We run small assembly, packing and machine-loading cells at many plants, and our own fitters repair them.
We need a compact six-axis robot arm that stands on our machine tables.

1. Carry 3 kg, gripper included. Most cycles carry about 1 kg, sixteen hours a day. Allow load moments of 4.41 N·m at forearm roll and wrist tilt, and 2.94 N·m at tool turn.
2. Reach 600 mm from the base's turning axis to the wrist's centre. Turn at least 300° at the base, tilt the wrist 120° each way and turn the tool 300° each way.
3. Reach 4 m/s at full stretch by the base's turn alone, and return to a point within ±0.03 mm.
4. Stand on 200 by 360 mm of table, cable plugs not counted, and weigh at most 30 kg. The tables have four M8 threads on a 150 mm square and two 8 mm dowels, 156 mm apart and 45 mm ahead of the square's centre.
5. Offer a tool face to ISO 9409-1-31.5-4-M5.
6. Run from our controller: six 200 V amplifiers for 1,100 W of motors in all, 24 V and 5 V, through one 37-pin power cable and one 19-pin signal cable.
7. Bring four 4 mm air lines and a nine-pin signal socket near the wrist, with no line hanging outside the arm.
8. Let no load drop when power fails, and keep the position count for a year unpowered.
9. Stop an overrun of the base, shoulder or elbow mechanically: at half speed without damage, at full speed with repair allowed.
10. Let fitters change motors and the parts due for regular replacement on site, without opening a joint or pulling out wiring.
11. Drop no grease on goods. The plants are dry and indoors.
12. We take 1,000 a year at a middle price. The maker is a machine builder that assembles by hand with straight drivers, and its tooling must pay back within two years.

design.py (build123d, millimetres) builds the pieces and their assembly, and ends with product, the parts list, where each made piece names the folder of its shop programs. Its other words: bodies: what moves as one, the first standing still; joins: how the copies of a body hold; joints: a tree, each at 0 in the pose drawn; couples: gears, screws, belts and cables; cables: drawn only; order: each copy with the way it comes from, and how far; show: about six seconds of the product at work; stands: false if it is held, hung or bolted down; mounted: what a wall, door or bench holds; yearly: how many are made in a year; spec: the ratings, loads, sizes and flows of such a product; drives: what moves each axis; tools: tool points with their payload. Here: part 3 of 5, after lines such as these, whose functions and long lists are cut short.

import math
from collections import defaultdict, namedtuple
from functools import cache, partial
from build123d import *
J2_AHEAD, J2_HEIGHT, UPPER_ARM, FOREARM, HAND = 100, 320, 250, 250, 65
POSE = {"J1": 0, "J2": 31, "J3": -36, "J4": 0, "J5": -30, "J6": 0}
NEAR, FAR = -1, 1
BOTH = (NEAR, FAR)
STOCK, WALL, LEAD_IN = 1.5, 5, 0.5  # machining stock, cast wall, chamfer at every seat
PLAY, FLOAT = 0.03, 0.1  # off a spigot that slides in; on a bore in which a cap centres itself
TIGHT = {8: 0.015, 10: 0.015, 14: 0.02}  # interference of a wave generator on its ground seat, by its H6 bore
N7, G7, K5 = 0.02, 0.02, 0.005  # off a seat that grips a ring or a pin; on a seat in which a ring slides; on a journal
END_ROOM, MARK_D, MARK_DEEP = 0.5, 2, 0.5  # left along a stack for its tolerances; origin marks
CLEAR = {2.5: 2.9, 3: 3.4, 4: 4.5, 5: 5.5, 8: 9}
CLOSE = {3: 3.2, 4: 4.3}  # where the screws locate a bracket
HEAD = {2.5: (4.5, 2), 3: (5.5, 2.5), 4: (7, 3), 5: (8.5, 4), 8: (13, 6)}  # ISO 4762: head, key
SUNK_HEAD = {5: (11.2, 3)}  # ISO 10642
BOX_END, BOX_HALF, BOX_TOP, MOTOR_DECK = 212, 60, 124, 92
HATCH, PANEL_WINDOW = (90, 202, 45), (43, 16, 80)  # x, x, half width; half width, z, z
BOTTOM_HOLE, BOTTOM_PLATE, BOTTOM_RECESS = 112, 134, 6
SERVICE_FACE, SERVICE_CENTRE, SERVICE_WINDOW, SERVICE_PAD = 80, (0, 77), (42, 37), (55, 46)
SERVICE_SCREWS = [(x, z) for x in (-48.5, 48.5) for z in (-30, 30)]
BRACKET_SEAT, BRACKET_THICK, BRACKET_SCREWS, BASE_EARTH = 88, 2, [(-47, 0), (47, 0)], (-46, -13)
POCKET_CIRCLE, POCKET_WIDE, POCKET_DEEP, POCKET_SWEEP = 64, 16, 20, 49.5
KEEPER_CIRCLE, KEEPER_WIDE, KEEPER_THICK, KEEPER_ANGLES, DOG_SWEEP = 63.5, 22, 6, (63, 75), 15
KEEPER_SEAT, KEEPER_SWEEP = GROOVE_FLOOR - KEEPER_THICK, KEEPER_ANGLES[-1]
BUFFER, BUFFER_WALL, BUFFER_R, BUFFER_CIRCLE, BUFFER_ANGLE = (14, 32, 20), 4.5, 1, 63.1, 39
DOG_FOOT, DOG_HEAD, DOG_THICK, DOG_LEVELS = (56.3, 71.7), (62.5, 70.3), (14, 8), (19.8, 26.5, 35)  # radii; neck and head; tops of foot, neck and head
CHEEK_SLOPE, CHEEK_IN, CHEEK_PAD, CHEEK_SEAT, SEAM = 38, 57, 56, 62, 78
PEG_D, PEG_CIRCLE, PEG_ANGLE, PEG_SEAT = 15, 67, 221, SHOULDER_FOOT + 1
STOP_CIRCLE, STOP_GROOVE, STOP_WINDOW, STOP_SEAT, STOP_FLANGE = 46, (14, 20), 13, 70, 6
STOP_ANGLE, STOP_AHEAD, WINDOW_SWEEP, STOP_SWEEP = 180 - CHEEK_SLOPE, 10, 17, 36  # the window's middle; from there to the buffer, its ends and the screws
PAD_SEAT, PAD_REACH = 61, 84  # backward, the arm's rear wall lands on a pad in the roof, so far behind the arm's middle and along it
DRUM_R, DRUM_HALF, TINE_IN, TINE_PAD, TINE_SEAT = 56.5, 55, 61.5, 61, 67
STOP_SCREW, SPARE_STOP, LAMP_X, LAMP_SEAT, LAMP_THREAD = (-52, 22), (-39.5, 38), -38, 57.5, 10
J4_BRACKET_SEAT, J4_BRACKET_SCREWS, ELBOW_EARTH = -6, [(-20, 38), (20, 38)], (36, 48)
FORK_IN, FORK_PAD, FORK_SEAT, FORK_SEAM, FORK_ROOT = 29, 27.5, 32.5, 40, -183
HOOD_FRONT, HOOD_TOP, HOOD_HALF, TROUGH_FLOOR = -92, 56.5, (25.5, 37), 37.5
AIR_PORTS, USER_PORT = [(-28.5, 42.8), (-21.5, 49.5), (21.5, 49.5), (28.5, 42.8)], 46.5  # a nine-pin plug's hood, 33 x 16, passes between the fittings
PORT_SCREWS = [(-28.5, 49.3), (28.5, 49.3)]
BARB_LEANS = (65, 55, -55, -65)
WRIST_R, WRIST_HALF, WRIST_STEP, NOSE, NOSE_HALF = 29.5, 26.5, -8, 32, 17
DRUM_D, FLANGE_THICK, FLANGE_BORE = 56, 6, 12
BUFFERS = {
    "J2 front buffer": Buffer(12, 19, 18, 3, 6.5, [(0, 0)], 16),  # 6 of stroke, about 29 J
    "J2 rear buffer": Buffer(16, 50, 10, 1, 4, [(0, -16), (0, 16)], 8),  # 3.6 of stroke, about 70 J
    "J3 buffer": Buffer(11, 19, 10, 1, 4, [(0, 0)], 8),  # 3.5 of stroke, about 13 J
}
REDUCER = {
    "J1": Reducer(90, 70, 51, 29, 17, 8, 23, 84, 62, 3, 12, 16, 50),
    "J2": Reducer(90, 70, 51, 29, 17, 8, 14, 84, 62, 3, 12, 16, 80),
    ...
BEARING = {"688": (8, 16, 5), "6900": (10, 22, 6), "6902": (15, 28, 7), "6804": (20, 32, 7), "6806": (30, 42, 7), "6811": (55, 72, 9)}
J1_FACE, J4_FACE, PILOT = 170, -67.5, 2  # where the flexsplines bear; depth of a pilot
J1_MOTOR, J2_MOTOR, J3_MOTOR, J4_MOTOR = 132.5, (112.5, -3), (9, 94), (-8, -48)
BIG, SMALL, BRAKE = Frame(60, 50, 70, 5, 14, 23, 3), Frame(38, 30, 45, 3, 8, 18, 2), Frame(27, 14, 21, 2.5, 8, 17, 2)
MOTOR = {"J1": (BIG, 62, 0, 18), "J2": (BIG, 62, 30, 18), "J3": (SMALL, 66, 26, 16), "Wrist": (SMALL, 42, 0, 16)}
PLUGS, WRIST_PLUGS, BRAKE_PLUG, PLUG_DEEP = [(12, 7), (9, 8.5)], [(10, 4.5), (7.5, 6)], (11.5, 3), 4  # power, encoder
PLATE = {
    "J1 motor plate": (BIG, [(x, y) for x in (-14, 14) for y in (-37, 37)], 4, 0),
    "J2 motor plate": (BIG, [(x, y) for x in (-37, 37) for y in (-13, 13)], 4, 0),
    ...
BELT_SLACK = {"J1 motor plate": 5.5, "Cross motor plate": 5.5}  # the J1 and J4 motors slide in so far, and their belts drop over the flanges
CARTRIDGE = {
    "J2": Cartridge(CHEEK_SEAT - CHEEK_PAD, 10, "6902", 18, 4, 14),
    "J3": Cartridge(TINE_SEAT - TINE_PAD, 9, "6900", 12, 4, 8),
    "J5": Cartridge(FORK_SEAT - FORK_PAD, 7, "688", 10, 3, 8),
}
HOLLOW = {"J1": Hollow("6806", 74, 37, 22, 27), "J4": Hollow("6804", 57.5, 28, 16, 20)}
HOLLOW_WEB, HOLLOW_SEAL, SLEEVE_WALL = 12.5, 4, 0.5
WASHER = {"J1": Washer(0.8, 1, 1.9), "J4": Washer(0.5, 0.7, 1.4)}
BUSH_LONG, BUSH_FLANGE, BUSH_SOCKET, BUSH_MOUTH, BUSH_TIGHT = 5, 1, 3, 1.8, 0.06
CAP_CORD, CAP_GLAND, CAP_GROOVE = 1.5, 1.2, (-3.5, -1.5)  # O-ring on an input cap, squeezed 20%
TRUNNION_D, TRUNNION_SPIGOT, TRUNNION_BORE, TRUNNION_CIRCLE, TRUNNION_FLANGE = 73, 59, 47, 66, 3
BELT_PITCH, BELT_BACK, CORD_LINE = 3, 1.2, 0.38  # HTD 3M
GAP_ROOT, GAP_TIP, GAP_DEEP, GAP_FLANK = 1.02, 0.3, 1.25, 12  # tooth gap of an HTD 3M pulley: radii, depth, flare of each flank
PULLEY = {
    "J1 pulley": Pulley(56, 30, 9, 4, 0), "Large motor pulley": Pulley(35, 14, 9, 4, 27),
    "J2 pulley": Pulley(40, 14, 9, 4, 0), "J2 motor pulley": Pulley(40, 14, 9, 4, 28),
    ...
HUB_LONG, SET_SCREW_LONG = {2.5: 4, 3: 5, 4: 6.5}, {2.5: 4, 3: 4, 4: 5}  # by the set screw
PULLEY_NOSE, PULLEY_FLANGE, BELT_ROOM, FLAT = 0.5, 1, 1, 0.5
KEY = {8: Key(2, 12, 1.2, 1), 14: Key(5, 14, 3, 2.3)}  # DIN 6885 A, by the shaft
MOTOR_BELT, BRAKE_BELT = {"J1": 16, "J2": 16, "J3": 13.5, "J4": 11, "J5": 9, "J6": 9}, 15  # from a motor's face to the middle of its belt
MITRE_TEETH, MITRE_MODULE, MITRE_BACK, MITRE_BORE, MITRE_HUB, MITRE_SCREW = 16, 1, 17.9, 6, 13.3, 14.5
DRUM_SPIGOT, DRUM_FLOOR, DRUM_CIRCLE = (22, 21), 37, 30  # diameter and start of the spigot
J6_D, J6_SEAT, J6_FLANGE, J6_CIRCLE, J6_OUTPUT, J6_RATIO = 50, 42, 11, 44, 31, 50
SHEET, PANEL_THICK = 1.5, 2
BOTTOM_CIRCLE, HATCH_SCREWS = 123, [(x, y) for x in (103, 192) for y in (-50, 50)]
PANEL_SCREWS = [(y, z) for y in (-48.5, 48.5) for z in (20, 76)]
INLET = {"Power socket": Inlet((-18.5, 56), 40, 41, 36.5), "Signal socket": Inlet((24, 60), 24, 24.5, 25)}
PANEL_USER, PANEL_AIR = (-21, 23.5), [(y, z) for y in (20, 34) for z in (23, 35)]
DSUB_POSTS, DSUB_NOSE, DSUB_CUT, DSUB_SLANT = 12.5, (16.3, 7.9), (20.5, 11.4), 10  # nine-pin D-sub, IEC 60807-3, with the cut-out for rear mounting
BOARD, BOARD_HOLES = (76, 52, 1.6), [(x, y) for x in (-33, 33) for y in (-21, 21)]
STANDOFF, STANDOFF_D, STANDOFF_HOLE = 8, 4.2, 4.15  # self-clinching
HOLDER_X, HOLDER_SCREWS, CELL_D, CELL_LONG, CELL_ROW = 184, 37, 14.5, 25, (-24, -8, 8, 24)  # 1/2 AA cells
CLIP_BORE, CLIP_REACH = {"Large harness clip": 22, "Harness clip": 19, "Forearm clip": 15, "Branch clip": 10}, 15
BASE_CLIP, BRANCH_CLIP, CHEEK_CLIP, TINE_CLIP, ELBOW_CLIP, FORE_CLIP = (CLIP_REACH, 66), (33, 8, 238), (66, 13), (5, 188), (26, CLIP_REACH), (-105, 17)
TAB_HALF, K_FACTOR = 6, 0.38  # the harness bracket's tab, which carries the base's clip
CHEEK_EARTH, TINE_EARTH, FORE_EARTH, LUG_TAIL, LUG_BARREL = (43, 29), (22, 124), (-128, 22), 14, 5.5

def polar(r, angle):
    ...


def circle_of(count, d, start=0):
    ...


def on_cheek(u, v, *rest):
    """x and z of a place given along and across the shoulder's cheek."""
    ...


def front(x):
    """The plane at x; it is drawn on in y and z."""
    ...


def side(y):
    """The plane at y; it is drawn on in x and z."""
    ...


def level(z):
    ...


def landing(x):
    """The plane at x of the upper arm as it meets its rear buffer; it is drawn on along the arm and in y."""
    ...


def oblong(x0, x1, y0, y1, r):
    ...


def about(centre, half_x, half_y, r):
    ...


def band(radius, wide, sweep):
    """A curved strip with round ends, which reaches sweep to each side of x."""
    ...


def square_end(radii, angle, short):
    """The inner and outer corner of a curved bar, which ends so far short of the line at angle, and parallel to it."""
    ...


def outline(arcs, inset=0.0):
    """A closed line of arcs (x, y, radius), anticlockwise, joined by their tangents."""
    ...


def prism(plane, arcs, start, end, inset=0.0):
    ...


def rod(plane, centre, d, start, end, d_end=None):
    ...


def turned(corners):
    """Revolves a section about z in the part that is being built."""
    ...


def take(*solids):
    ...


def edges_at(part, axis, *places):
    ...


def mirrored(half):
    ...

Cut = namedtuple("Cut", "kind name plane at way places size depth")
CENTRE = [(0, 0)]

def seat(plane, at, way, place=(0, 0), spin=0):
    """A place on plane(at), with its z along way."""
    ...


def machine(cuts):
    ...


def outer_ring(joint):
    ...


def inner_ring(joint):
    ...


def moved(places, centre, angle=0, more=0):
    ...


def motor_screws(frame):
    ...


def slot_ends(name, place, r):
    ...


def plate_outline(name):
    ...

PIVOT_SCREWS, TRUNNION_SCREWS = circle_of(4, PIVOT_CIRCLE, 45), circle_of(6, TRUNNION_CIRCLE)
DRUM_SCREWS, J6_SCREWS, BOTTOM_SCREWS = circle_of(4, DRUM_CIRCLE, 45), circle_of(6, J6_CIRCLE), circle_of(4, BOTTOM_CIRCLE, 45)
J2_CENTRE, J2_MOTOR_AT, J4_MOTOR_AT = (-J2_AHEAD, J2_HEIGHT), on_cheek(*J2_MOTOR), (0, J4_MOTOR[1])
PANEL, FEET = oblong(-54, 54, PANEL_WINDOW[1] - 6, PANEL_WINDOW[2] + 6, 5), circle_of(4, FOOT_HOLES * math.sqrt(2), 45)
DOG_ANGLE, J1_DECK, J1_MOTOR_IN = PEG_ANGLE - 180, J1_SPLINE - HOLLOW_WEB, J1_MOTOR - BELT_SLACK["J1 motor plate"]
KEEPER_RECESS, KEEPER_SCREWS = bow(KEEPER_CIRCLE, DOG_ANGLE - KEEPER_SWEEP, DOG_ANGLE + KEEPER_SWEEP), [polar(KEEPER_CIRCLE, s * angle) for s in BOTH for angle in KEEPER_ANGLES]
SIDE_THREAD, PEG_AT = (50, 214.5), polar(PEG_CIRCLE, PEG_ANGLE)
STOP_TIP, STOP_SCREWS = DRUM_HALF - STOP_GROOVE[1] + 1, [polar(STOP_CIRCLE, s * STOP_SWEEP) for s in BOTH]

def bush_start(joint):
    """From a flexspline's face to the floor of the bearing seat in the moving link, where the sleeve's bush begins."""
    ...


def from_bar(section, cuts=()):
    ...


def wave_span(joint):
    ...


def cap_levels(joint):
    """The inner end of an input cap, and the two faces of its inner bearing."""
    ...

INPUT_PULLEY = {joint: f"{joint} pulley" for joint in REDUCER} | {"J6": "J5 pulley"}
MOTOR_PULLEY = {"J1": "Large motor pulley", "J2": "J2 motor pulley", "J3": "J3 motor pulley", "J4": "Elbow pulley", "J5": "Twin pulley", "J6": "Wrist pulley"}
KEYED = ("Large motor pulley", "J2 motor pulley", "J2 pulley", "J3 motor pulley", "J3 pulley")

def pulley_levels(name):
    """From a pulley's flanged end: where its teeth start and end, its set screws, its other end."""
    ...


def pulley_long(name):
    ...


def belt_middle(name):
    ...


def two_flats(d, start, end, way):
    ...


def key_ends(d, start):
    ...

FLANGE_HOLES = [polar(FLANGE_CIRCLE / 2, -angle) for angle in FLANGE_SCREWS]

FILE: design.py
def stop_outlines():
    """The J2 stop's flange, the plug that fills the cheek's window, and the blade behind the buffer, each with the level of its end."""
    wide = STOP_WINDOW - FLOAT
    heel, outside, _, inside = plug = band(STOP_CIRCLE, wide, WINDOW_SWEEP)
    inner, outer = square_end((STOP_CIRCLE - wide / 2, STOP_CIRCLE + wide / 2), STOP_AHEAD, BUFFERS["J2 front buffer"].thick / 2)
    return (band(STOP_CIRCLE, wide, STOP_SWEEP), STOP_SEAT), (plug, CHEEK_IN), ([heel, outside, outer, inner, inside], STOP_TIP)


def blade(ahead):
    """The face of the J2 stop on which its buffer sits."""
    pad = BUFFERS["J2 front buffer"]
    return Plane(Rot(0, 0, STOP_AHEAD) * seat(side, ahead - pad.thick / 2, 1, (STOP_CIRCLE, STOP_TIP + pad.long / 2)))


def stop_cuts():
    return [Cut("drill", "screws", level, STOP_SEAT, -1, STOP_SCREWS, CLEAR[5], STOP_FLANGE + 0.5), Cut("tap", "buffer screw", blade, 0, 1, CENTRE, 3, 8)]


def make_j2_stop():
    with BuildPart() as stop:
        add([prism(level, arcs, end, STOP_SEAT + STOP_FLANGE) for arcs, end in stop_outlines()])
        machine(stop_cuts())
    return stop.part


def buffer_cuts(name):
    b = BUFFERS[name]
    return [Cut("spot", "counterbores", level, b.thick, 1, b.screws, HEAD[3][0] + 0.5, b.free + 3), Cut("drill", "screws", level, b.thick, 1, b.screws, CLOSE[3], b.thick + 0.5)]


def buffer_blank(name):
    b = BUFFERS[name]
    return prism(side, oblong(-b.wide / 2, b.wide / 2, 0, b.thick, b.r), -b.long / 2, b.long / 2)


def screwed_buffer(name):
    with BuildPart() as buffer:
        add(buffer_blank(name))
        machine(buffer_cuts(name))
    return buffer.part


def make_j2_front_buffer():
    return screwed_buffer("J2 front buffer")


def make_j2_rear_buffer():
    return screwed_buffer("J2 rear buffer")


@cache
def make_j3_buffer():
    return screwed_buffer("J3 buffer")


def pulley_d(name):
    return PULLEY[name].teeth * BELT_PITCH / math.pi - 2 * CORD_LINE


def second_track(name):
    """The twin pulley has teeth for the brake's belt behind its flange."""
    return (PULLEY[name].belt + BELT_ROOM) * (name == "Twin pulley")


def pulley_section(name):
    p, d, (start, end, _, long), back = PULLEY[name], round(pulley_d(name), 2), pulley_levels(name), second_track(name)
    bore = [(p.bore, long, 0.3), (p.bore, -back, 0.3)]
    if p.hub:
        return [*[(d, -back, 0.3), (d, 0)] * bool(back), (d + 3, 0, 0.3), (d + 3, start, 0.3), (d, start), (d, end, 0.3), (p.hub, end), (p.hub, long, 0.2), *bore]
    return [(p.bore + 2.5, 0), (p.bore + 2.5, PULLEY_NOSE), (d + 3, PULLEY_NOSE), (d + 3, start, 0.3), (d, start), (d, end, 0.3), *bore]


def tooth_gap(r):
    """Start, middle, end and radius of the tip, root and tip arcs of a gap on x; straight flanks join them."""
    root, along, across = Vector(r - GAP_DEEP + GAP_ROOT, 0), Vector(polar(1, GAP_FLANK)), Vector(polar(1, GAP_FLANK + 90))
    foot = root + across * (GAP_ROOT + GAP_TIP)
    tip = foot + along * (math.sqrt((r + 0.01 - GAP_TIP) ** 2 - foot.dot(across) ** 2) - foot.dot(along))
    corner = [tip + out.normalized() * GAP_TIP for out in (tip, tip.normalized() - across, -across)]
    flank, other = root + across * GAP_ROOT, lambda p: Vector(p.X, -p.Y)
    return [(*corner, -GAP_TIP), (flank, Vector(r - GAP_DEEP, 0), other(flank), GAP_ROOT), (*map(other, corner[::-1]), -GAP_TIP)]


def pulley_cuts(name):
    p, r, (start, end, screws, _), back = PULLEY[name], pulley_d(name) / 2, pulley_levels(name), second_track(name)
    hub = p.hub / 2 or r + 1.5
    teeth = Cut("teeth", "tooth gaps", level, end, 1, tooth_gap(r), p.teeth, end - start)
    return [teeth, *[teeth._replace(at=-back, way=-1)] * bool(back),
            *(Cut("tap", "set screw", plane, hub + 0.2, 1, [(0, screws)], p.screw, hub - p.bore / 2 + 2) for plane in (front, side))]


def pulley(name):
    bore = PULLEY[name].bore
    with BuildPart() as wheel:
        turned(pulley_section(name))
        if name in KEYED:
            Box(bore / 2 + KEY[bore].in_hub, KEY[bore].wide, pulley_long(name), align=(Align.MIN, Align.CENTER, Align.MIN), mode=Mode.SUBTRACT)
        machine(pulley_cuts(name))
    return wheel.part


def make_j1_pulley():
    return pulley("J1 pulley")


def make_large_motor_pulley():
    return pulley("Large motor pulley")


def make_j2_pulley():
    return pulley("J2 pulley")


def make_j2_motor_pulley():
    return pulley("J2 motor pulley")


def make_j3_pulley():
    return pulley("J3 pulley")


def make_j3_motor_pulley():
    return pulley("J3 motor pulley")


def make_j4_pulley():
    return pulley("J4 pulley")


def make_elbow_pulley():
    return pulley("Elbow pulley")


@cache
def make_j5_pulley():
    return pulley("J5 pulley")


def make_twin_pulley():
    return pulley("Twin pulley")


@cache
def make_wrist_pulley():
    return pulley("Wrist pulley")


# ================================================================ sheet pieces
# outline, thickness, openings (outlines)
Flat = namedtuple("Flat", "arcs thick openings")


def holes(places, d):
    return [[(*p, d / 2)] for p in places]


def from_sheet(flat):
    with BuildPart() as piece:
        extrude(Face(outline(flat.arcs)), flat.thick, dir=(0, 0, 1))
        for arcs in flat.openings:
            extrude(Face(outline(arcs)), flat.thick, dir=(0, 0, 1), mode=Mode.SUBTRACT)
    return piece.part


def plate_flat(name):
    frame, slots, screw, _ = PLATE[name]
    return Flat(plate_outline(name), frame.plate, holes(CENTRE, frame.pilot + 0.2) + holes(motor_screws(frame), CLEAR[frame.screw]) + [slot_ends(name, p, CLEAR[screw] / 2) for p in slots])


def make_j1_motor_plate():
    return from_sheet(plate_flat("J1 motor plate"))


def make_j2_motor_plate():
    return from_sheet(plate_flat("J2 motor plate"))


@cache
def make_cross_motor_plate():
    return from_sheet(plate_flat("Cross motor plate"))


@cache
def make_wrist_motor_plate():
    return from_sheet(plate_flat("Wrist motor plate"))


def make_brake_plate():
    return from_sheet(plate_flat("Brake plate"))


def bottom_flat():
    return Flat([(0, 0, BOTTOM_PLATE / 2)], SHEET, holes(BOTTOM_SCREWS, CLEAR[4]))


def make_bottom_plate():
    return from_sheet(bottom_flat())


def service_cover_flat():
    return Flat(about((0, 0), SERVICE_PAD[0] - 0.5, SERVICE_PAD[1] - 0.5, 9.5), SHEET, holes(SERVICE_SCREWS, CLEAR[4]) + holes(BOARD_HOLES, STANDOFF_HOLE))


def make_service_cover():
    return from_sheet(service_cover_flat())


def tab_bend():
    """Where the harness bracket's tab starts to bend, and the length of the bend in the flat."""
    return clip_axis("Large harness clip") + STANDOFF - 2 * BRACKET_THICK, math.pi / 2 * (1 + K_FACTOR) * BRACKET_THICK


def bracket_flat(stock=0):
    bush, (x, z), (start, allowance) = HOLLOW["J1"].bush, BASE_CLIP, tab_bend()
    hole = start + allowance + BRACKET_SEAT - z - 2 * BRACKET_THICK
    left, right = ((*p, 5.5) for p in BRACKET_SCREWS)
    tab = [(x + TAB_HALF + 1, start - 0.5, -1), *about((x, hole), TAB_HALF, TAB_HALF, 2)[2:], (x - TAB_HALF - 1, start - 0.5, -1)]
    arcs = [left, (0, 0, bush / 2 + 5), right, *tab, (-3, 0, bush / 2 + 4)]
    return Flat(arcs, BRACKET_THICK, holes(CENTRE, bush - 2 * stock) + holes(BRACKET_SCREWS, CLOSE[4]) + holes([(x, hole)], STANDOFF_HOLE))


def harness_bracket(stock=0):
    (x, z), start, thick = BASE_CLIP, tab_bend()[0], BRACKET_THICK
    back, hole = start + 2 * thick, BRACKET_SEAT - z
    with BuildPart() as bracket:
        add(from_sheet(bracket_flat(stock)))
        take(prism(level, oblong(x - TAB_HALF - 1, x + TAB_HALF + 1, start, 60, 0.8), 0, thick))
        with BuildSketch(front(x)) as tab:
            Polygon((start - 0.2, 0), (back, 0), (back, hole + TAB_HALF), (back - thick, hole + TAB_HALF), (back - thick, thick), (start - 0.2, thick), align=None)
            fillet(tab.vertices().sort_by_distance((back, 0))[0], 2 * thick)
            fillet(tab.vertices().sort_by_distance((back - thick, thick))[0], thick)
        extrude(amount=TAB_HALF, both=True)
        fillet(bracket.edges().filter_by(Axis.Y).group_by(Axis.Z)[-1], 2)
        take(rod(side, (x, hole), STANDOFF_HOLE, start, back))
    return bracket.part


def make_harness_bracket():
    return harness_bracket()


def sleeve_bracket_flat(stock=0):
    bush = HOLLOW["J4"].bush
    arcs = [(0, 0, bush / 2 + 5), (*ELBOW_CLIP, 6), *((*p, 4) for p in J4_BRACKET_SCREWS[::-1])]
    return Flat(arcs, BRACKET_THICK, holes(CENTRE, bush - 2 * stock) + holes(J4_BRACKET_SCREWS, CLOSE[3]) + holes([ELBOW_CLIP], STANDOFF_HOLE))


def make_sleeve_bracket():
    return from_sheet(sleeve_bracket_flat())


def keeper_flat():
    slot = band(sum(DOG_HEAD) / 2 + FLOAT, DOG_HEAD[1] - DOG_HEAD[0] + 1, DOG_SWEEP)
    return Flat(band(KEEPER_CIRCLE, KEEPER_WIDE, KEEPER_SWEEP), KEEPER_THICK, [slot])


def keeper_cuts():
    return [Cut("sink", "screws", level, KEEPER_THICK, 1, KEEPER_SCREWS, 5, KEEPER_THICK + 1)]


def make_stop_keeper():
    with BuildPart() as keeper:
        add(from_sheet(keeper_flat()))
        machine(keeper_cuts())
    return keeper.part


def battery_cover_flat():
    return Flat(oblong(HATCH[0] - 5, BOX_END - 2, 2 - BOX_HALF, BOX_HALF - 2, 5), SHEET, holes(HATCH_SCREWS, CLEAR[4]))


def make_battery_cover():
    return from_sheet(battery_cover_flat())


def dsub_side(size, *heights):
    """Places on the slanted side of a D, whose size is taken over its round corners."""
    wide, high = size
    return [(wide / 2 + (y - high / 2 + 2.3) * math.tan(math.radians(DSUB_SLANT)), y) for y in (-high / 2, *heights, high / 2)]


def dsub_opening(centre):
    """The holes for the posts run into the D, since the webs would be too thin to cut."""
    low, under, over, high = dsub_side(DSUB_CUT, -CLOSE[3] / 2, CLOSE[3] / 2)
    ear = [(DSUB_POSTS + CLOSE[3] / 2, y, 1.5) for _, y in (under, over)]
    return moved(mirrored([(*low, 2.5), (*under, 0.8), *ear, (*over, 0.8), (*high, 2.5)]), centre)


def inlet_holes(inlet):
    return circle_of(4, inlet.square * math.sqrt(2), 45)


SOCKET_BOLTS = [p for inlet in INLET.values() for p in moved(inlet_holes(inlet), inlet.at)]
EARTH_SCREW, AIR_HOLE = (6.5, 24), 5.2


def panel_flat():
    small = holes(SOCKET_BOLTS, CLEAR[3]) + holes(PANEL_AIR, AIR_HOLE) + holes([*PANEL_SCREWS, EARTH_SCREW], CLEAR[4])
    return Flat(PANEL, PANEL_THICK, [*small, *([(*inlet.at, inlet.hole / 2)] for inlet in INLET.values()), dsub_opening(PANEL_USER)])


def make_connector_panel():
    return from_sheet(panel_flat())


PORT_FACE = [(HOOD_HALF[1] - 4.3, TROUGH_FLOOR + 0.5, 3), (HOOD_HALF[1] - 4.3, 49, 4), (HOOD_HALF[0], HOOD_TOP - 0.5, 9)]


def port_flat():
    return Flat(mirrored(PORT_FACE), SHEET, [dsub_opening((0, USER_PORT)), *holes(AIR_PORTS, AIR_HOLE), *holes(PORT_SCREWS, CLEAR[2.5])])


def make_port_plate():
    return from_sheet(port_flat())


def make_backup_board():
    return from_sheet(Flat(about((0, 0), BOARD[0] / 2, BOARD[1] / 2, 2), BOARD[2], holes(BOARD_HOLES, 3.2)))


# ================================================================ bought drives
def ring_seal(joint, where):
    """Bore of the 1 mm O-ring in a reducer's flexspline or circular spline face."""
    r = REDUCER[joint]
    return r.pilot + 5 if where == "flexspline" else r.inner - 7


def groove(bore, z, way):
    return [(bore - 0.4, z), (bore - 0.4, z + way * 0.8), (bore + 2.4, z + way * 0.8), (bore + 2.4, z)][::way]


def race(d, r):
    middle, v = (4 + r.ring) / 2, r.d / 45
    return [(d, middle - v), (d + 2 * v, middle), (d, middle + v)]


def thread_deep(screw):
    return 3 * screw - 0.5


def make_flexspline(joint):
    """The hat-shaped flexspline with the outer ring of the crossed roller bearing."""
    r = REDUCER[joint]
    with BuildPart() as piece:
        turned([(r.pilot + 2, 0, 0.3), *groove(ring_seal(joint, "flexspline"), 0, 1) * (joint != "J5"), (r.d - PLAY, 0, LEAD_IN), (r.d - PLAY, r.ring, 0.3), (r.pilot + 0.1, r.ring), *race(r.pilot + 0.1, r)[::-1],
                (r.pilot + 0.1, 3.1), (r.cup, 3.1), (r.cup, r.long - 1), (r.cup - 1, r.long - 1), (r.cup - 1, 2.5), (r.pilot + 2, 2.5)])
        d, deep = (CLEAR[r.screw], r.ring) if joint in HOLLOW else (r.screw, thread_deep(r.screw))
        take([rod(level, p, d, 0, deep) for p in outer_ring(joint)])
    return piece.part


def make_circular_spline(joint):
    """The rigid ring with the inner ring of the crossed roller bearing."""
    r, teeth = REDUCER[joint], wave_span(joint)[0] - 1
    with BuildPart() as piece:
        turned([(r.cup + 1.5, 3.6), (r.pilot - PLAY, 3.6), *race(r.pilot - PLAY, r), (r.pilot - PLAY, r.long, 0.3), *groove(ring_seal(joint, "spline"), r.long, -1) * (joint != "J5"),
                (r.cup + 0.1, r.long), (r.cup + 0.1, teeth), (r.cup + 1.5, teeth)])
        take([rod(level, p, r.screw, r.long, r.long - thread_deep(r.screw)) for p in inner_ring(joint)])
    return piece.part


def make_wave_generator(joint):
    r, (start, end) = REDUCER[joint], wave_span(joint)
    return from_bar([(r.cup - 1.1, start, LEAD_IN), (r.cup - 1.1, end, LEAD_IN), (r.bore, end), (r.bore, start)])


def make_hollow_generator(joint):
    """The cam is in one piece with the hollow shaft. The seal's land is smaller than the journal."""
    r, h, (start, end) = REDUCER[joint], HOLLOW[joint], wave_span(joint)
    d, _, wide = BEARING[h.bearing]
    return from_bar([(d + K5, -wide, LEAD_IN), (d + K5, 0), (d + 3.5, 0), (d + 3.5, start), (r.cup - 1.1, start, LEAD_IN), (r.cup - 1.1, end, LEAD_IN), (d + 3.5, end), (d + 3.5, r.long),
                     (d + K5, r.long), (d + K5, r.long + wide - 0.5), (d - PLAY, r.long + wide), (d - PLAY, h.end, LEAD_IN), (r.bore, h.end, 0.3), (r.bore, -wide, 0.3)],
                    two_flats(d, h.end - pulley_levels(INPUT_PULLEY[joint])[0], h.end + 1, -1))


J6_CUP, J6_TOP, J6_END = 28, J6_SEAT + J6_FLANGE, HAND - FLANGE_THICK


def make_j6_circular_spline():
    bore = J6_OUTPUT + 0.1
    with BuildPart() as piece:
        turned([(J6_D - PLAY, J6_SEAT, LEAD_IN), (J6_D - PLAY, J6_TOP), (38, J6_TOP), (38, J6_END - 1.5), (bore, J6_END - 1.5), (bore, J6_TOP + 1.5), (bore + 3, J6_TOP),
                (bore, J6_TOP - 1.5), (bore, J6_SEAT + 6), (J6_CUP + 0.1, J6_SEAT + 6), (J6_CUP + 0.1, J6_SEAT)])
        take([rod(level, p, CLEAR[2.5], J6_SEAT, J6_TOP) for p in J6_SCREWS])
    return piece.part


def make_j6_flexspline():
    with BuildPart() as piece:
        turned([(J6_CUP, J6_SEAT + 0.5), (J6_CUP, J6_TOP - 4), (J6_OUTPUT, J6_TOP - 4), (J6_OUTPUT, J6_TOP - 1.5), (J6_OUTPUT + 3, J6_TOP), (J6_OUTPUT, J6_TOP + 1.5), (J6_OUTPUT, J6_END),
                (FLANGE_BORE - PLAY, J6_END), (FLANGE_BORE - PLAY, J6_END + PILOT, 0.3), (3, J6_END + PILOT), (3, J6_TOP), (0, J6_TOP), (0, J6_TOP - 4), (J6_CUP - 1, J6_TOP - 4), (J6_CUP - 1, J6_SEAT + 0.5)])
        take([rod(level, p, 2.5, J6_END, J6_END - thread_deep(2.5)) for p in FLANGE_HOLES])
    return piece.part


def make_j6_wave_generator():
    bore = BEARING["688"][0] + K5 - TIGHT[8]
    return from_bar([(10.4, DRUM_FLOOR), (10.4, J6_SEAT + 0.5), (J6_CUP - 1.1, J6_SEAT + 0.5), (J6_CUP - 1.1, J6_SEAT + 5.5, LEAD_IN), (bore, J6_SEAT + 5.5), (bore, DRUM_FLOOR, 0.3)])


@cache
def make_mitre_gear():
    """A stock mitre gear; the apex of its cones is the origin."""
    pitch_r, m, toe = MITRE_TEETH * MITRE_MODULE / 2, MITRE_MODULE, 0.72
    back_r, involute = pitch_r * math.sqrt(2), lambda a: math.tan(a) - a
    base_r = back_r * math.cos(math.radians(20))

    def flank(height, s):
        r = back_r + height
        angle = (math.pi * m / 2 - 0.1) / (2 * back_r) + involute(math.radians(20)) - involute(math.acos(min(base_r / r, 1)))
        return Vector(*polar(r / math.sqrt(2), s * math.degrees(angle) * math.sqrt(2)), pitch_r - height / math.sqrt(2))

    heel = [flank(h * m, s) for s in (1, -1) for h in (-1.5, -0.6, 0, 0.5, 1)[::s]]
    heel = [p * (2 * pitch_r / (p.X + p.Z)) for p in heel]
    tooth = Solid.make_loft([Wire.make_polygon([p * k for p in heel]) for k in (toe, 1)], ruled=True)
    root = Vector(pitch_r, pitch_r) + Vector(-1, 1) * (1.25 * m / math.sqrt(2))
    with BuildPart() as gear:
        turned([(2 * root.X * (toe - 0.02), root.Y * (toe - 0.02)), (2.04 * root.X, 1.02 * root.Y), (MITRE_HUB, 10.2), (MITRE_HUB, MITRE_BACK), (MITRE_BORE, MITRE_BACK, 0.3), (MITRE_BORE, root.Y * (toe - 0.02))])
        add([Rot(0, 0, 360 * k / MITRE_TEETH) * tooth for k in range(MITRE_TEETH)])
        take(rod(front, (0, MITRE_SCREW), 3, 0, MITRE_HUB))
    return gear.part


def motor_sockets(kind):
    """Floors of the keyed power and encoder sockets. They open toward the motor's y; on J3, out of its tail."""
    frame, stator, brake, encoder = MOTOR[kind]
    if kind == "J3":
        return [seat(level, PLUG_DEEP - stator - brake - encoder, -1, (0, y)) for y in (-6, 6)]
    return [seat(side, frame.square / 2 - PLUG_DEEP, 1, (0, z)) for z in (7 - stator, -stator - brake - encoder / 2)]


def keyed_socket(at, plug):
    x, y = (size / 2 for size in plug)
    with BuildPart() as socket:
        extrude(Face(Wire.make_polygon([(-x, -y), (x, -y), (x, y - 2), (x - 2, y), (-x, y)])), PLUG_DEEP + 2, dir=(0, 0, 1))
    return at * socket.part


def motor_socket(kind, circuit):
    return keyed_socket(motor_sockets(kind)[circuit], (WRIST_PLUGS if kind == "Wrist" else PLUGS)[circuit])


@cache
def make_stator(kind):
    frame, long, _, _ = MOTOR[kind]
    with BuildPart() as stator:
        add(prism(level, about((0, 0), frame.square / 2, frame.square / 2, frame.square / 7.5), -long, 0))
        add(rod(level, (0, 0), frame.pilot, 0, frame.plate))
        take(rod(level, (0, 0), frame.shaft + 0.06, -long, frame.plate), rod(level, (0, 0), frame.square / 2 + 1, 9.9 - long, -9.9))
        if kind != "J3":
            take(motor_socket(kind, 0))
        take([rod(level, p, frame.screw, 0, -2 * frame.screw - 1) for p in motor_screws(frame)])
    return stator.part


def make_key(d, start):
    k = KEY[d]
    with BuildPart() as key:
        add(prism(front, [(*p, k.wide / 2) for p in key_ends(d, start)], d / 2 - k.in_shaft, d / 2 - k.in_shaft + k.wide))
    return key.part


def motor_shaft(frame, below, keyed=False):
    """It has a key and a flat, or two flats, at right angles."""
    with BuildPart() as rotor:
        turned([*below, (frame.shaft - 0.02, frame.long, LEAD_IN), (0, frame.long)])
        flat = prism(front, oblong(-9, 9, frame.plate + 0.5, frame.long + 2, 1), frame.shaft / 2 - FLAT, frame.shaft)
        take(Rot(0, 0, -90) * flat)
        if keyed:
            add(make_key(frame.shaft, frame.plate + 2))
        else:
            take(flat)
    return rotor.part


@cache
def make_rotor(kind):
    frame, long, brake, _ = MOTOR[kind]
    d, core, tail = frame.shaft - 0.02, frame.square / 2, -long - brake - 8
    return motor_shaft(frame, [(0, tail), (d, tail), (d, 10 - long), (core, 10 - long), (core, -10), (d, -10)], kind != "Wrist")


def make_motor_brake(kind):
    frame, stator, long, _ = MOTOR[kind]
    with BuildPart() as brake:
        add(prism(level, about((0, 0), frame.square / 2, frame.square / 2, frame.square / 4), -stator - long, -stator))
        take(rod(level, (0, 0), frame.shaft + 0.06, -stator - long, -stator))
    return brake.part


@cache
def make_encoder(kind):
    frame, stator, brake, long = MOTOR[kind]
    top = -stator - brake
    with BuildPart() as encoder:
        add(rod(level, (0, 0), frame.square * 0.8, top - long, top))
        if kind == "J3":
            take(motor_socket(kind, 0))
        else:
            add(prism(level, oblong(-9, 9, 0, frame.square / 2, 1), top - long + 1, top - 1))
        take(rod(level, (0, 0), frame.shaft + 1, top - 9, top), motor_socket(kind, 1))
    return encoder.part


BRAKE_LONG = 20
BRAKE_SOCKET = seat(level, PLUG_DEEP - BRAKE_LONG, -1, (0, 6))


def make_j5_brake():
    bore = BRAKE.shaft + 0.06
    with BuildPart() as brake:
        turned([(0, -BRAKE_LONG), (BRAKE.square, -BRAKE_LONG, LEAD_IN), (BRAKE.square, 0), (BRAKE.pilot, 0), (BRAKE.pilot, BRAKE.plate), (bore, BRAKE.plate), (bore, -11.9), (23, -11.9), (23, -15.1), (0, -15.1)])
        take([rod(level, p, BRAKE.screw, 0, -2 * BRAKE.screw - 1) for p in motor_screws(BRAKE)], keyed_socket(BRAKE_SOCKET, BRAKE_PLUG))
    return brake.part


def make_j5_brake_disc():
    return motor_shaft(BRAKE, [(0, -15), (22, -15), (22, -12), (BRAKE.shaft - 0.02, -12)])


def make_belt(driven, driver, distance):
    """The driven pulley is at the origin and the driver on x."""
    arcs, half = [(0, 0, pulley_d(driven) / 2 + 0.02), (distance, 0, pulley_d(driver) / 2 + 0.02)], PULLEY[driven].belt / 2
    with BuildPart() as belt:
        add(prism(level, arcs, -half, half, -BELT_BACK))
        take(prism(level, arcs, -half, half))
    return belt.part


# ================================================================ other bought parts
@cache
def make_screw(d, long):
    head, key = HEAD[d]
    with BuildPart() as screw:
        turned([(0, -long), (d, -long, min(0.12 * d, 0.6)), (d, 0), (head, 0), (head, d, d / 10), (0, d)])
        with BuildSketch(level(d)):
            RegularPolygon(key / 2, 6, major_radius=False)
        extrude(amount=-0.55 * d, mode=Mode.SUBTRACT)
    return screw.part


@cache
def make_sunk_screw(d, long):
    head, key = SUNK_HEAD[d]
    with BuildPart() as screw:
        turned([(0, -long), (d, -long, 0.1 * d), (d, (d - head) / 2), (head, 0), (0, 0)])
        with BuildSketch():
            RegularPolygon(key / 2, 6, major_radius=False)
        extrude(amount=-0.4 * d, mode=Mode.SUBTRACT)
    return screw.part


@cache
def make_set_screw(d, long):
    with BuildPart() as screw:
        turned([(0, -long), (d, -long, 0.12 * d), (d, 0), (0, 0)])
        with BuildSketch():
            RegularPolygon(d / 4, 6, major_radius=False)
        extrude(amount=-0.39 * long, mode=Mode.SUBTRACT)
    return screw.part


NUT = {3: (5.5, 2.4, 4), 4: (7, 3.2, 5)}  # ISO 4032 and ISO 10511: across flats, height, height with the insert


@cache
def make_nut(d, locking):
    flats, high, top = NUT[d]
    with BuildPart() as nut:
        with BuildSketch():
            RegularPolygon(flats / 2, 6, major_radius=False)
        extrude(amount=high)
        if locking:
            add(rod(level, (0, 0), flats - 0.4, high, top, 0.8 * flats))
        take(rod(level, (0, 0), d, 0, top))
    return nut.part


def washer_size(joint):
    outside = BEARING[HOLLOW[joint].bearing][1]
    return outside - 7, outside - 1


def make_wave_washer(joint):
    """Three waves, which press on the bearing's outer ring and on the floor of its seat."""
    thick, gap, _ = WASHER[joint]
    swing, radii = (gap - thick) / 2 + 0.1, [d / 2 for d in washer_size(joint)]

    def section(angle):
        z = (gap - thick) / 2 + swing * math.cos(math.radians(3 * angle))
        return Wire.make_polygon([(*polar(r, angle), z + rise) for rise, across in ((0, radii), (thick, radii[::-1])) for r in across])

    with BuildPart() as washer:
        add([Solid.make_loft([section(start + angle) for angle in range(0, 121, 10)], ruled=True) for start in (0, 120, 240)])
    return washer.part


@cache
def make_bearing(name, ring):
    bore, outside, wide = BEARING[name]
    between = bore + 0.32 * (outside - bore)
    balls = [(between, wide / 2 - 0.7), (between + 1.4, wide / 2), (between, wide / 2 + 0.7)]
    if ring == "inner":
        return from_bar([(between, 0), *balls, (between, wide), (bore, wide), (bore, 0)])
    return from_bar([(outside, 0, 0.3), (outside, wide, 0.3), *((d + 0.1, z) for d, z in [(between, wide), *balls[::-1], (between, 0)])])


@cache
def make_o_ring(bore, cord=1):
    with BuildPart() as ring:
        Torus((bore + cord) / 2, cord / 2)
    return ring.part


def cap_ring_bore(joint):
    return REDUCER[joint].pilot - 0.5


def make_cap_ring(joint):
    return make_o_ring(cap_ring_bore(joint), CAP_CORD)


def seal_size(joint):
    if joint in HOLLOW:
        return BEARING[HOLLOW[joint].bearing][0], HOLLOW[joint].seal, HOLLOW_SEAL
    c = CARTRIDGE[joint]
    return c.seal, BEARING[c.bearing][1], c.seal_wide


def make_lip_seal(joint):
    bore, outside, wide = seal_size(joint)
    return from_bar([(outside, 0), (outside, wide, 0.3), (outside - 2, wide), (outside - 2, 1.5), (bore + 2, 1.5), (bore + 1.6, wide - 0.3), (bore - 0.2, wide - 0.8), (bore + 0.6, 0.5), (outside - 3, 0.5), (outside - 3, 0)])


@cache
def make_standoff():
    return from_bar([(STANDOFF_D, 0), (STANDOFF_D, STANDOFF), (3, STANDOFF), (3, 0)])


def make_lamp():
    return from_bar([(0, -14), (8, -14), (8, -LAMP_THREAD), (LAMP_THREAD, -LAMP_THREAD), (LAMP_THREAD, 0), (14, 0), (14, 6.5, LEAD_IN), (11.5, 6.5), (11.5, 4), (0, 4)])


def make_lamp_lens():
    with BuildPart() as lens:
        add(rod(level, (0, 0), 11.5, 4, 12))
        fillet(edges_at(lens, Axis.Z, 12), 5)
    return lens.part


AIR_THREAD, AIR_BORE, BARB_D, BARB_BORE, BARB_BODY = 7, 2.5, 2.8, 1.8, 6.5
UNION_TIP, ELBOW_TIP = (0, 0, 12), (0, -7.5, 6)


@cache
def make_air_fitting():
    """Turned in by a key in its bore; with the barb behind the panel it clamps the sheet."""
    with BuildPart() as fitting:
        turned([(5, -AIR_THREAD, LEAD_IN), (5, 0), (8, 0, 0.3), (8, 12.5, 0.3), (6.4, 12.5), (6.4, 13.5), (4, 13.5), (4, 3), (AIR_BORE, 3), (AIR_BORE, -AIR_THREAD)])
        with BuildSketch():
            RegularPolygon(1.3, 6, major_radius=False)
        extrude(amount=3, mode=Mode.SUBTRACT)
    return fitting.part


@cache
def make_barb_union():
    tip = UNION_TIP[2]
    return from_bar([(BARB_BODY, 0), (BARB_BODY, 7, LEAD_IN), (BARB_D, 7), (BARB_D, tip - 2), (BARB_D + 0.5, tip - 2), (AIR_BORE, tip), (BARB_BORE, tip), (BARB_BORE, 6), (5, 6), (5, 0)])


@cache
def make_barb_elbow():
    _, tip, z = ELBOW_TIP
    with BuildPart() as elbow:
        turned([(0, 0), (BARB_BODY, 0), (BARB_BODY, 8, 0.6), (0, 8)])
        add([rod(side, (0, z), BARB_D, 0, tip + 2), rod(side, (0, z), BARB_D + 0.5, tip + 2, tip, AIR_BORE)])
        take(rod(level, (0, 0), 5, 0, 7.2), rod(side, (0, z), BARB_BORE, 0, tip))
    return elbow.part


@cache
def make_user_socket():
    """Its flange lies behind the panel, on z = 0."""
    with BuildPart() as socket:
        add(prism(level, about((0, 0), DSUB_POSTS + 2.9, 6.2, 1), -3.5, 0))
        add(prism(level, mirrored([(*p, 2.5) for p in dsub_side(DSUB_NOSE)]), -7, 6))
        take([rod(level, (s * DSUB_POSTS, 0), 3, -3.5, 0) for s in (-1, 1)])
        take([rod(level, (1.385 * k, 1.42 if k % 2 == 0 else -1.42), 1.2, 2, 6) for k in range(-4, 5)])
    return socket.part


@cache
def make_jack_post():
    with BuildPart() as post:
        with BuildSketch():
            RegularPolygon(2.35, 6, major_radius=False)
        extrude(amount=4.3)
        add(rod(level, (0, 0), 3, -5, 0))
        take(rod(level, (0, 0), 2.6, 1, 5))
    return post.part


def make_round_socket(name):
    _, shell, _, square = INLET[name]
    with BuildPart() as socket:
        turned([(0, -14), (shell, -14), (shell, 3), (shell + 2, 3), (shell + 2, 18, LEAD_IN), (shell - 2, 18), (shell - 2, 6), (0, 6)])
        add(prism(level, about((0, 0), square / 2 + 4, square / 2 + 4, 3), 0, 3))
        add(prism(level, about((0, shell / 2 - 1), 1.5, 1.5, 1), 6, 17))  # key
        take([rod(level, p, CLEAR[3], 0, 3) for p in inlet_holes(INLET[name])])
    return socket.part


@cache
def make_earth_lug():
    with BuildPart() as lug:
        add(prism(level, [(0, 0, 4), (0, -8, 2)], 0, 1))
        add(rod(side, (0, LUG_BARREL / 2 + 0.1), LUG_BARREL, -7, -LUG_TAIL))
        take(rod(level, (0, 0), 4.3, 0, 1), rod(side, (0, LUG_BARREL / 2 + 0.1), LUG_BARREL - 1.3, -8, -LUG_TAIL))
    return lug.part


CELL_AXIS = 3 + CELL_D / 2

def make_battery_holder():
    with BuildPart() as holder:
        add(prism(level, about((0, 0), 15, HOLDER_SCREWS + 5, 5), 0, 2))
        add(prism(level, about((0, 0), 15, HOLDER_SCREWS - 4, 1), 0, CELL_AXIS + 2.5))
        take([rod(front, (y, CELL_AXIS), CELL_D, -CELL_LONG / 2, CELL_LONG / 2) for y in CELL_ROW])
        take([rod(level, (0, s * HOLDER_SCREWS), CLEAR[3], 0, 2) for s in BOTH])
    return holder.part


@cache
def make_cell():
    return from_bar([(0, 0), (CELL_D, 0, LEAD_IN), (CELL_D, CELL_LONG - 1, LEAD_IN), (4.5, CELL_LONG - 1), (4.5, CELL_LONG), (0, CELL_LONG)])


def clip_axis(name):
    return CLIP_BORE[name] / 2 + 0.8


@cache
def make_harness_clip(name):
    axis = clip_axis(name)
    with BuildPart() as clip:
        add(rod(side, (-CLIP_REACH, axis), 2 * axis - 0.1, -4, 4))
        add(prism(level, oblong(-CLIP_REACH, 4.5, -4, 4, 1), 0, 1.6))
        take(rod(side, (-CLIP_REACH, axis), CLIP_BORE[name], -4, 4), rod(level, (0, 0), CLEAR[3], 0, 2))
    return clip.part


# ================================================================ where everything goes
AT = {"base": Location()}
AT["shoulder"] = Rot(0, 0, POSE["J1"])
AT["upper arm"] = AT["shoulder"] * Pos(-J2_AHEAD, 0, J2_HEIGHT) * Rot(0, POSE["J2"], 0)
AT["elbow"] = AT["upper arm"] * Pos(0, 0, UPPER_ARM) * Rot(0, POSE["J3"], 0)
AT["forearm"] = AT["elbow"] * Rot(POSE["J4"], 0, 0)
AT["wrist"] = AT["forearm"] * Pos(-FOREARM, 0, 0) * Rot(0, POSE["J5"], 0)
TOOL = AT["wrist"] * seat(front, 0, -1)
AT["flange"] = TOOL * Rot(0, 0, POSE["J6"])
LINKS = dict(zip(POSE, zip(AT, list(AT)[1:])))
# each reducer's flexspline face, with z into the reducer; on J6, out of it
GEAR = {"J1": seat(level, J1_FACE, -1), "J2": AT["shoulder"] * seat(side, -CHEEK_PAD, FAR, J2_CENTRE), "J3": AT["upper arm"] * seat(side, -TINE_PAD, FAR, (0, UPPER_ARM)),
        "J4": AT["elbow"] * seat(front, J4_FACE, 1), "J5": AT["forearm"] * seat(side, -FORK_PAD, FAR, (-FOREARM, 0)), "J6": TOOL * Pos(0, 0, J6_TOP)}
FLIP = Rot(180, 0, 0)
PLACES, BODIES, BELTS = defaultdict(list), defaultdict(list), {}
JOINS, SHAFTS, COUPLES, ORDER, MOTORS = [], [], [], [], {}


def lift(z):
    return Pos(0, 0, z)


def point(at, *local):
    return [round(v, 4) for v in (at * Pos(*local or (0, 0, 0))).position]


def way(at, *local):
    return [round(v, 6) for v in ((at * Pos(*local or (0, 0, 1))).position - at.position).normalized()]


def copy(piece, body, at):
    """Lists one copy of a piece on a body, and gives its name."""
    PLACES[piece].append(at)
    BODIES[body].append(f"{piece}-{len(PLACES[piece])}")
    return BODIES[body][-1]


def put(names, at=None, travel=30):
    """A step of the assembly; the copies come down the z of at."""
    return {"put": [names] if isinstance(names, str) else list(names), **({"from": way(at), "travel": travel} if at is not None else {})}


def aside(name, *steps):
    ORDER.append({"group": name, "steps": list(steps)})
    return "@" + name


def screws(d, long, body, at, places):
    return put([copy(f"Screw M{d}x{long}", body, at * Pos(*p)) for p in places], at, long + 2)


def nuts(name, body, at, places):
    return put([copy(name, body, at * Pos(*p) * FLIP) for p in places], at * FLIP, 15)


def flipped(places, s=FAR):
    """Places of a side view as a seat on the far side has them."""
    return [(x, -s * z) for x, z in places]


def bearing(name, at, housing, shaft, outer=None, inner="press"):
    """Outer and inner ring. housing and shaft: a body and the copy that carries the ring. Only one ring of a bearing is tight;
    the other is a push fit, which floats or is set in retaining compound."""
    rings = [copy(f"Bearing {name} {ring}", body, at) for ring, (body, _) in (("outer", housing), ("inner", shaft))]
    JOINS.extend([ring, host, fit] for ring, (_, host), fit in zip(rings, (housing, shaft), (outer, inner)) if fit)
    return rings


def fit_shaft(name, housing, shaft, inside, outside):
    """A shaft in two bearings, whose z point at each other. The first is pressed against the shaft's shoulder and locates it;
    the second is pressed on by its inner ring, and floats in the housing."""
    first = aside(f"{shaft[0]} with bearing", put(shaft[1]), put(bearing(name, inside, housing, shaft, "glue"), inside, 50))
    return [put(first, inside * FLIP, 60), put(bearing(name, outside, housing, shaft), outside * FLIP)]


def spins(name, on, at):
    SHAFTS.append({"name": name, "type": "hinge", "on": on, "moves": name, "at": point(at), "axis": way(at)})


def set_screw(d, long, body, at, tip, plane=front):
    """It bears on a flat or a key, which lies on plane(tip) of at."""
    screw = at * seat(plane, tip + long, 1)
    return put(copy(f"Set screw M{d}x{long}", body, screw), screw, 20)


def fit_pulley(name, body, belt_at, flange_out, travel=25):
    """A pulley and its two set screws, about the belt's middle plane; z of belt_at points to the shaft's end."""
    p, at = PULLEY[name], belt_at * (FLIP if flange_out else Location()) * lift(-belt_middle(name))
    wheel, flat = copy(name, body, at), p.bore / 2 - FLAT
    first = p.bore / 2 - KEY[p.bore].in_shaft + KEY[p.bore].wide if name in KEYED else flat
    return wheel, [put(wheel, belt_at, travel), *(set_screw(p.screw, SET_SCREW_LONG[p.screw], body, at * lift(pulley_levels(name)[2]), *on) for on in ((first, front), (flat, side)))]


def fit_belt(name, on, driven, driver):
    """driven and driver: shaft, pulley copy and the belt's middle on it."""
    span = driver[2].position - driven[2].position
    BELTS[name] = (driven[1].rpartition("-")[0], driver[1].rpartition("-")[0], span.length)
    belt = copy(name, on, Plane(driven[2].position, x_dir=span, z_dir=way(driven[2])).location)
    COUPLES.append({"follows": driver[0], "drive": driven[0], "between": [driver[1], driven[1]], "belt": belt})
    return {"put": [belt], "in_place": "threaded"}  # laid slack on both pulleys, whose flanges guide one edge each


def fit_motor(joint, on, at, turn, plate, driven, from_behind=False, travel=130):
    """A motor with plate and pulley is built aside. It goes in, takes its belt, is pulled back and screwed down."""
    kind = joint if joint in MOTOR else "Wrist"
    frame, rotor, motor = MOTOR[kind][0], f"{joint} rotor", at * Rot(0, 0, turn)
    parts = [copy(f"{kind} {part}", rotor if part == "rotor" else on, motor) for part in ["stator", "rotor", "encoder"] + ["motor brake"] * bool(MOTOR[kind][2])]
    spins(rotor, on, at)
    steps = [put(parts), put(copy(plate, on, at), at), screws(frame.screw, 12 if frame is BIG else 8, on, at * lift(frame.plate), motor_screws(frame))]
    wheel, more = fit_pulley(MOTOR_PULLEY[joint], rotor, motor * lift(MOTOR_BELT[joint]), True)
    MOTORS[joint] = (on, motor, kind, parts[:2], wheel)
    _, slots, d, _ = PLATE[plate]
    heads = at * FLIP if from_behind else at * lift(frame.plate)
    step, belt_at = put(aside(f"{joint} motor", *steps, *more), heads, travel), at * lift(MOTOR_BELT[joint])
    if joint in HOLLOW:  # both flanges are at the free ends, so it goes in at the slack end of its slots
        step = {"put": step["put"], "path": [list((driven[2].position - belt_at.position).normalized() * BELT_SLACK[plate]), [travel * v for v in way(heads)]]}
    return [step, fit_belt(f"{joint} belt", on, driven, (rotor, wheel, belt_at)), screws(d, 2 * d + 2, on, heads, slots)]


def reducer(joint, flex_at, spline_at):
    """Flexspline, circular spline and wave generator, and the steps that lay the O-rings in their grooves."""
    (fixed, moving), r = LINKS[joint], REDUCER[joint]
    flex_on, spline_on = (moving, fixed) if joint in HOLLOW else (fixed, moving)
    rings = [copy(f"{joint} flexspline", flex_on, flex_at), copy(f"{joint} circular spline", spline_on, spline_at)]
    wave = copy(f"{joint} wave generator", f"{joint} input", GEAR[joint])
    spins(f"{joint} input", fixed, GEAR[joint] * (FLIP if joint == "J1" else Location()))
    COUPLES.append({"follows": f"{joint} input", "drive": joint, "ratio": -r.ratio if joint in HOLLOW else r.ratio + 1, "between": [wave, rings[joint not in HOLLOW]], "unit": True})
    steps = [put(rings)]
    if joint != "J5":
        steps += [put(copy(f"O-ring {ring_seal(joint, 'flexspline')}", flex_on, flex_at * lift(0.4)), flex_at * FLIP, 5),
                  put(copy(f"O-ring {ring_seal(joint, 'spline')}", spline_on, spline_at * lift(r.long - 0.4)), spline_at, 5)]
    return aside(f"{joint} reducer", *steps), wave


def hollow_joint(joint, fixed_copy, moving_copy, ring_screw):
    """J1 and J4: the steps on the moving link, on the fixed link, those that follow once the two are together, and the driven pulley."""
    (fixed, moving), r, at, h = LINKS[joint], REDUCER[joint], GEAR[joint], HOLLOW[joint]
    (unit, wave), out, wide = reducer(joint, at, at), at * FLIP, BEARING[h.bearing][2]
    shaft = (f"{joint} input", wave)
    bush = copy(f"{joint} sleeve bush", moving, out * lift(bush_start(joint)))
    seal = copy(f"{joint} lip seal", fixed, out * lift(-r.long - wide - END_ROOM - HOLLOW_SEAL))
    JOINS.extend([[bush, moving_copy, "press"], [seal, fixed_copy, "press"]])
    generator = aside(f"{joint} generator", put(wave), put(bearing(h.bearing, out, (moving, moving_copy), shaft), out),
                      put(bearing(h.bearing, at * lift(r.long), (fixed, fixed_copy), shaft, "glue"), at, 60))  # it locates the shaft both ways
    on_moving = [put(bush, at), put(copy(f"{joint} wave washer", moving, out * lift(wide)), at), put(unit, at, 90),
                 screws(r.screw, ring_screw, moving, at * lift(r.ring), outer_ring(joint)), put(generator, at, 90)]
    belt_at = at * lift(h.end - belt_middle(INPUT_PULLEY[joint]))
    wheel, steps = fit_pulley(INPUT_PULLEY[joint], shaft[0], belt_at, True, 130)
    return on_moving, put(seal, out, 70), [screws(r.screw, 20, fixed, at * lift(r.long + HOLLOW_WEB), inner_ring(joint)), *steps], (shaft[0], wheel, belt_at)


def fit_sleeve(joint, name, at, d, long, places, clip_at):
    """The cable sleeve goes through the hollow shaft on its bracket, which has a standoff for a clip; the z of at points away from the joint."""
    fixed = LINKS[joint][0]
    bracket, bush, standoff = copy(name, fixed, at), copy(f"{joint} sleeve bush", fixed, at * lift(-BUSH_FLANGE)), copy("Standoff", fixed, clip_at * lift(-STANDOFF))
    JOINS.extend([[bush, bracket, "press"], [standoff, bracket, "press"]])
    unit = aside(f"{joint} sleeve", put(bracket), put(standoff, clip_at * FLIP), put(bush, at * FLIP), put(copy(f"{joint} cable sleeve", fixed, GEAR[joint]), at * FLIP))
    return [put(unit, at, 190), screws(d, long, fixed, at * lift(BRACKET_THICK), places)]


def fork_joint(joint, moving_copy, web, end, support):
    """J2, J3 and J5: the steps on the moving link, those that close the fork on it, and the driven pulley."""
    (fixed, moving), r, c, at = LINKS[joint], REDUCER[joint], CARTRIDGE[joint], GEAR[joint]
    output, out, small = at * Rot(0, 0, POSE[joint]), at * FLIP, joint == "J5"
    unit, wave = reducer(joint, at, output)
    on_moving = [put(unit, out, 60), screws(r.screw, 8 if small else 12, moving, output * lift(r.long + web), inner_ring(joint)),
                 put(bearing("6806" if small else "6811", AT[moving] * seat(side, end, NEAR), (moving, moving_copy), (fixed, support), "press", None), at, 40)]  # it floats on the trunnion
    cap, shaft = (fixed, copy(f"{joint} input cap", fixed, at)), (f"{joint} input", copy(f"{joint} input shaft", f"{joint} input", at))
    seal_at = at * lift(cap_levels(joint)[1])
    seal = copy(f"{joint} lip seal", fixed, seal_at)
    JOINS.extend([[seal, cap[1], "press"], [wave, shaft[1], "press"]])
    ring = copy(f"{joint} cap ring", fixed, at * lift(sum(CAP_GROOVE) / 2))
    belt_at = out * lift(c.proud + belt_middle(INPUT_PULLEY[joint]))
    wheel, steps = fit_pulley(INPUT_PULLEY[joint], shaft[0], belt_at, False)
    if INPUT_PULLEY[joint] in KEYED:
        steps.insert(0, put(copy(f"{joint} key", shaft[0], at), at * seat(front, 0, 1), 10))
    cartridge = aside(f"{joint} cartridge", put(cap[1]), put(ring, at, 25), *fit_shaft(c.bearing, cap, shaft, seal_at * FLIP, at * lift(-c.proud)), put(seal, at), put(wave, at), *steps)
    return on_moving, [put(cartridge, out, 60), screws(r.screw, 12 if small else 16, fixed, out * lift(c.proud), outer_ring(joint))], (shaft[0], wheel, belt_at)


def fit_trunnion(body, y, centre):
    at = AT[body] * seat(side, y, FAR, centre)
    return [put(copy("Trunnion", body, at), at, 40), screws(3, 8, body, at * lift(TRUNNION_FLANGE), TRUNNION_SCREWS)]


def fit_buffer(name, body, at, come=None):
    b = BUFFERS[name]
    return [put(copy(name, body, at), come or at), screws(3, b.screw_long, body, at * lift(b.thick - b.free - 3), b.screws)]


BASE_CLIP_AT, ELBOW_CLIP_AT = seat(side, -clip_axis("Large harness clip"), FAR, BASE_CLIP), AT["elbow"] * seat(front, J4_BRACKET_SEAT + STANDOFF, 1, ELBOW_CLIP, 90)
CLIPS = [("Large harness clip", "base", BASE_CLIP_AT), ("Branch clip", "shoulder", AT["shoulder"] * Pos(*BRANCH_CLIP) * Rot(0, 0, 180), 4.5),
         ("Large harness clip", "shoulder", AT["shoulder"] * seat(side, CHEEK_SEAT, FAR, on_cheek(*CHEEK_CLIP), CHEEK_SLOPE - 90)),
         ("Harness clip", "upper arm", AT["upper arm"] * seat(side, TINE_SEAT, FAR, TINE_CLIP)), ("Harness clip", "elbow", ELBOW_CLIP_AT),
         ("Forearm clip", "forearm", AT["forearm"] * seat(side, clip_axis("Forearm clip"), NEAR, FORE_CLIP, 180), 10)]


def fit_clip(name, body, at, sideways=0):
    """A clip that lies behind a wall goes in through a window, and then sideways."""
    clip, screw = put(copy(name, body, at), at, 15), screws(3, 6, body, at * lift(1.6), CENTRE)
    path = [[long * v for v in way(at, *along)] for long, along in ((3, ()), (sideways, (1, 0, 0)), (70, ()))]
    return [{"put": clip["put"], "path": path}, {**screw, "travel": 70}] if sideways else [clip, screw]


EARTH = {"base": seat(level, BRACKET_SEAT, -1, BASE_EARTH, 90), "shoulder": seat(side, CHEEK_SEAT, FAR, on_cheek(*CHEEK_EARTH), 90 + CHEEK_SLOPE),
         "upper arm": seat(side, TINE_SEAT, FAR, TINE_EARTH), "elbow": seat(front, ELBOW_EARTH[0], 1, (0, ELBOW_EARTH[1])), "forearm": seat(side, FORK_SEAT, FAR, FORE_EARTH, -90)}


def fit_earth(body):
    at = AT[body] * EARTH[body]
    return [put(copy("Earth lug", body, at), at), screws(4, 6, body, at * lift(1), CENTRE)]


def fit_ports(body, face, thick, user, air, barb):
    """The user socket and four air fittings of a plate whose outer face is z = 0 of face."""
    barbs = [copy(barb, body, face * Pos(*p, -thick) * Rot(0, 0, 180 + lean) * FLIP) for p, lean in zip(air, BARB_LEANS)]
    return [put(copy("User socket", body, face * Pos(*user, -thick)), face * FLIP, 15),
            put([copy("Jack post", body, face * Pos(user[0] + s * DSUB_POSTS, user[1])) for s in (-1, 1)], face, 10),
            put([copy("Air fitting", body, face * Pos(*p)) for p in air], face, 12), put(barbs, face * FLIP, 12)]


def fit_side_covers(link, body, seam, height, d, long, places):
    steps = []
    for s, hand in ((NEAR, "Near"), (FAR, "Far")):
        at = AT[body] * seat(side, s * (seam + height), s)
        step = put(copy(f"{hand} {link} cover", body, AT[body] * Pos(0, s * seam, 0)), at)
        if link == "forearm":  # its rear corner tucks in behind the upper arm
            step = {"put": step["put"], "path": [[6 * v for v in way(at)], [20 * v for v in way(AT[body], -1, 0, 0)], [30 * v for v in way(at)]]}
        steps += [step, screws(d, long, body, at, flipped(places, s))]
    return steps


for body, piece in zip(AT, ("Base", "Shoulder", "Upper arm", "Elbow", "Forearm", "Wrist housing", "Tool flange")):
    copy(piece, body, AT[body])
UP = Location()

# J1
on_shoulder, j1_seal, close_j1, j1_driven = hollow_joint("J1", "Base-1", "Shoulder-1", 25)
peg = copy("Stop peg", "shoulder", AT["shoulder"] * Pos(*PEG_AT, PEG_SEAT))
DOG_AT = Rot(0, 0, DOG_ANGLE) * lift(KEEPER_SEAT - POCKET_DEEP)
KEEPER_AT = DOG_AT * lift(POCKET_DEEP)
buffers = [copy("Stop buffer", "base", DOG_AT * Rot(0, 0, s * BUFFER_ANGLE) * Pos(BUFFER_CIRCLE, 0, BUFFER[2] / 2)) for s in BOTH]
line = [put("Base-1"), put(copy("Stop dog", "base", DOG_AT), UP, 40), put(buffers, UP, 40),
        put(copy("Stop keeper", "base", KEEPER_AT), UP), put([copy("Sunk screw M5x16", "base", KEEPER_AT * Pos(*p, KEEPER_THICK)) for p in KEEPER_SCREWS], UP, 18),
        j1_seal, put(aside("waist", put("Shoulder-1"), put(peg, FLIP, 50), *on_shoulder), UP, 110), *close_j1,
        *fit_motor("J1", "base", Pos(J1_MOTOR, 0, MOTOR_DECK), 90, "J1 motor plate", j1_driven),
        *fit_sleeve("J1", "Harness bracket", seat(level, BRACKET_SEAT, -1), 4, 8, BRACKET_SCREWS, BASE_CLIP_AT)]

# J2
on_arm, close_j2, j2_driven = fork_joint("J2", "Upper arm-1", 6, DRUM_HALF, "Trunnion-1")
STOP_AT = AT["shoulder"] * seat(side, 0, FAR, J2_CENTRE, -STOP_ANGLE)
j2_stop = aside("J2 stop", put(copy("J2 stop", "shoulder", STOP_AT)), *fit_buffer("J2 front buffer", "shoulder", STOP_AT * blade(0).location))
line += [*fit_buffer("J2 rear buffer", "shoulder", AT["shoulder"] * seat(landing, PAD_SEAT, -1, (PAD_REACH, 0))),
         put(aside("arm", put("Upper arm-1"), *on_arm), Rot(0, -30, 0), 140), *fit_trunnion("shoulder", CHEEK_SEAT, J2_CENTRE), *close_j2,
         put(j2_stop, STOP_AT, 50), screws(5, 16, "shoulder", STOP_AT * lift(STOP_SEAT + STOP_FLANGE), STOP_SCREWS),
         *fit_motor("J2", "shoulder", AT["shoulder"] * seat(side, -CHEEK_SEAT, NEAR, J2_MOTOR_AT, -CHEEK_SLOPE), 0, "J2 motor plate", j2_driven)]

# J5 and J6
on_wrist, close_j5, j5_driven = fork_joint("J5", "Wrist housing-1", 3.5, WRIST_HALF, "Wrist trunnion-1")
CROSS = AT["forearm"] * seat(side, 0, FAR, (-FOREARM, 0))
CROSS_TURNED = CROSS * Rot(0, 0, POSE["J5"] + 180 / MITRE_TEETH)
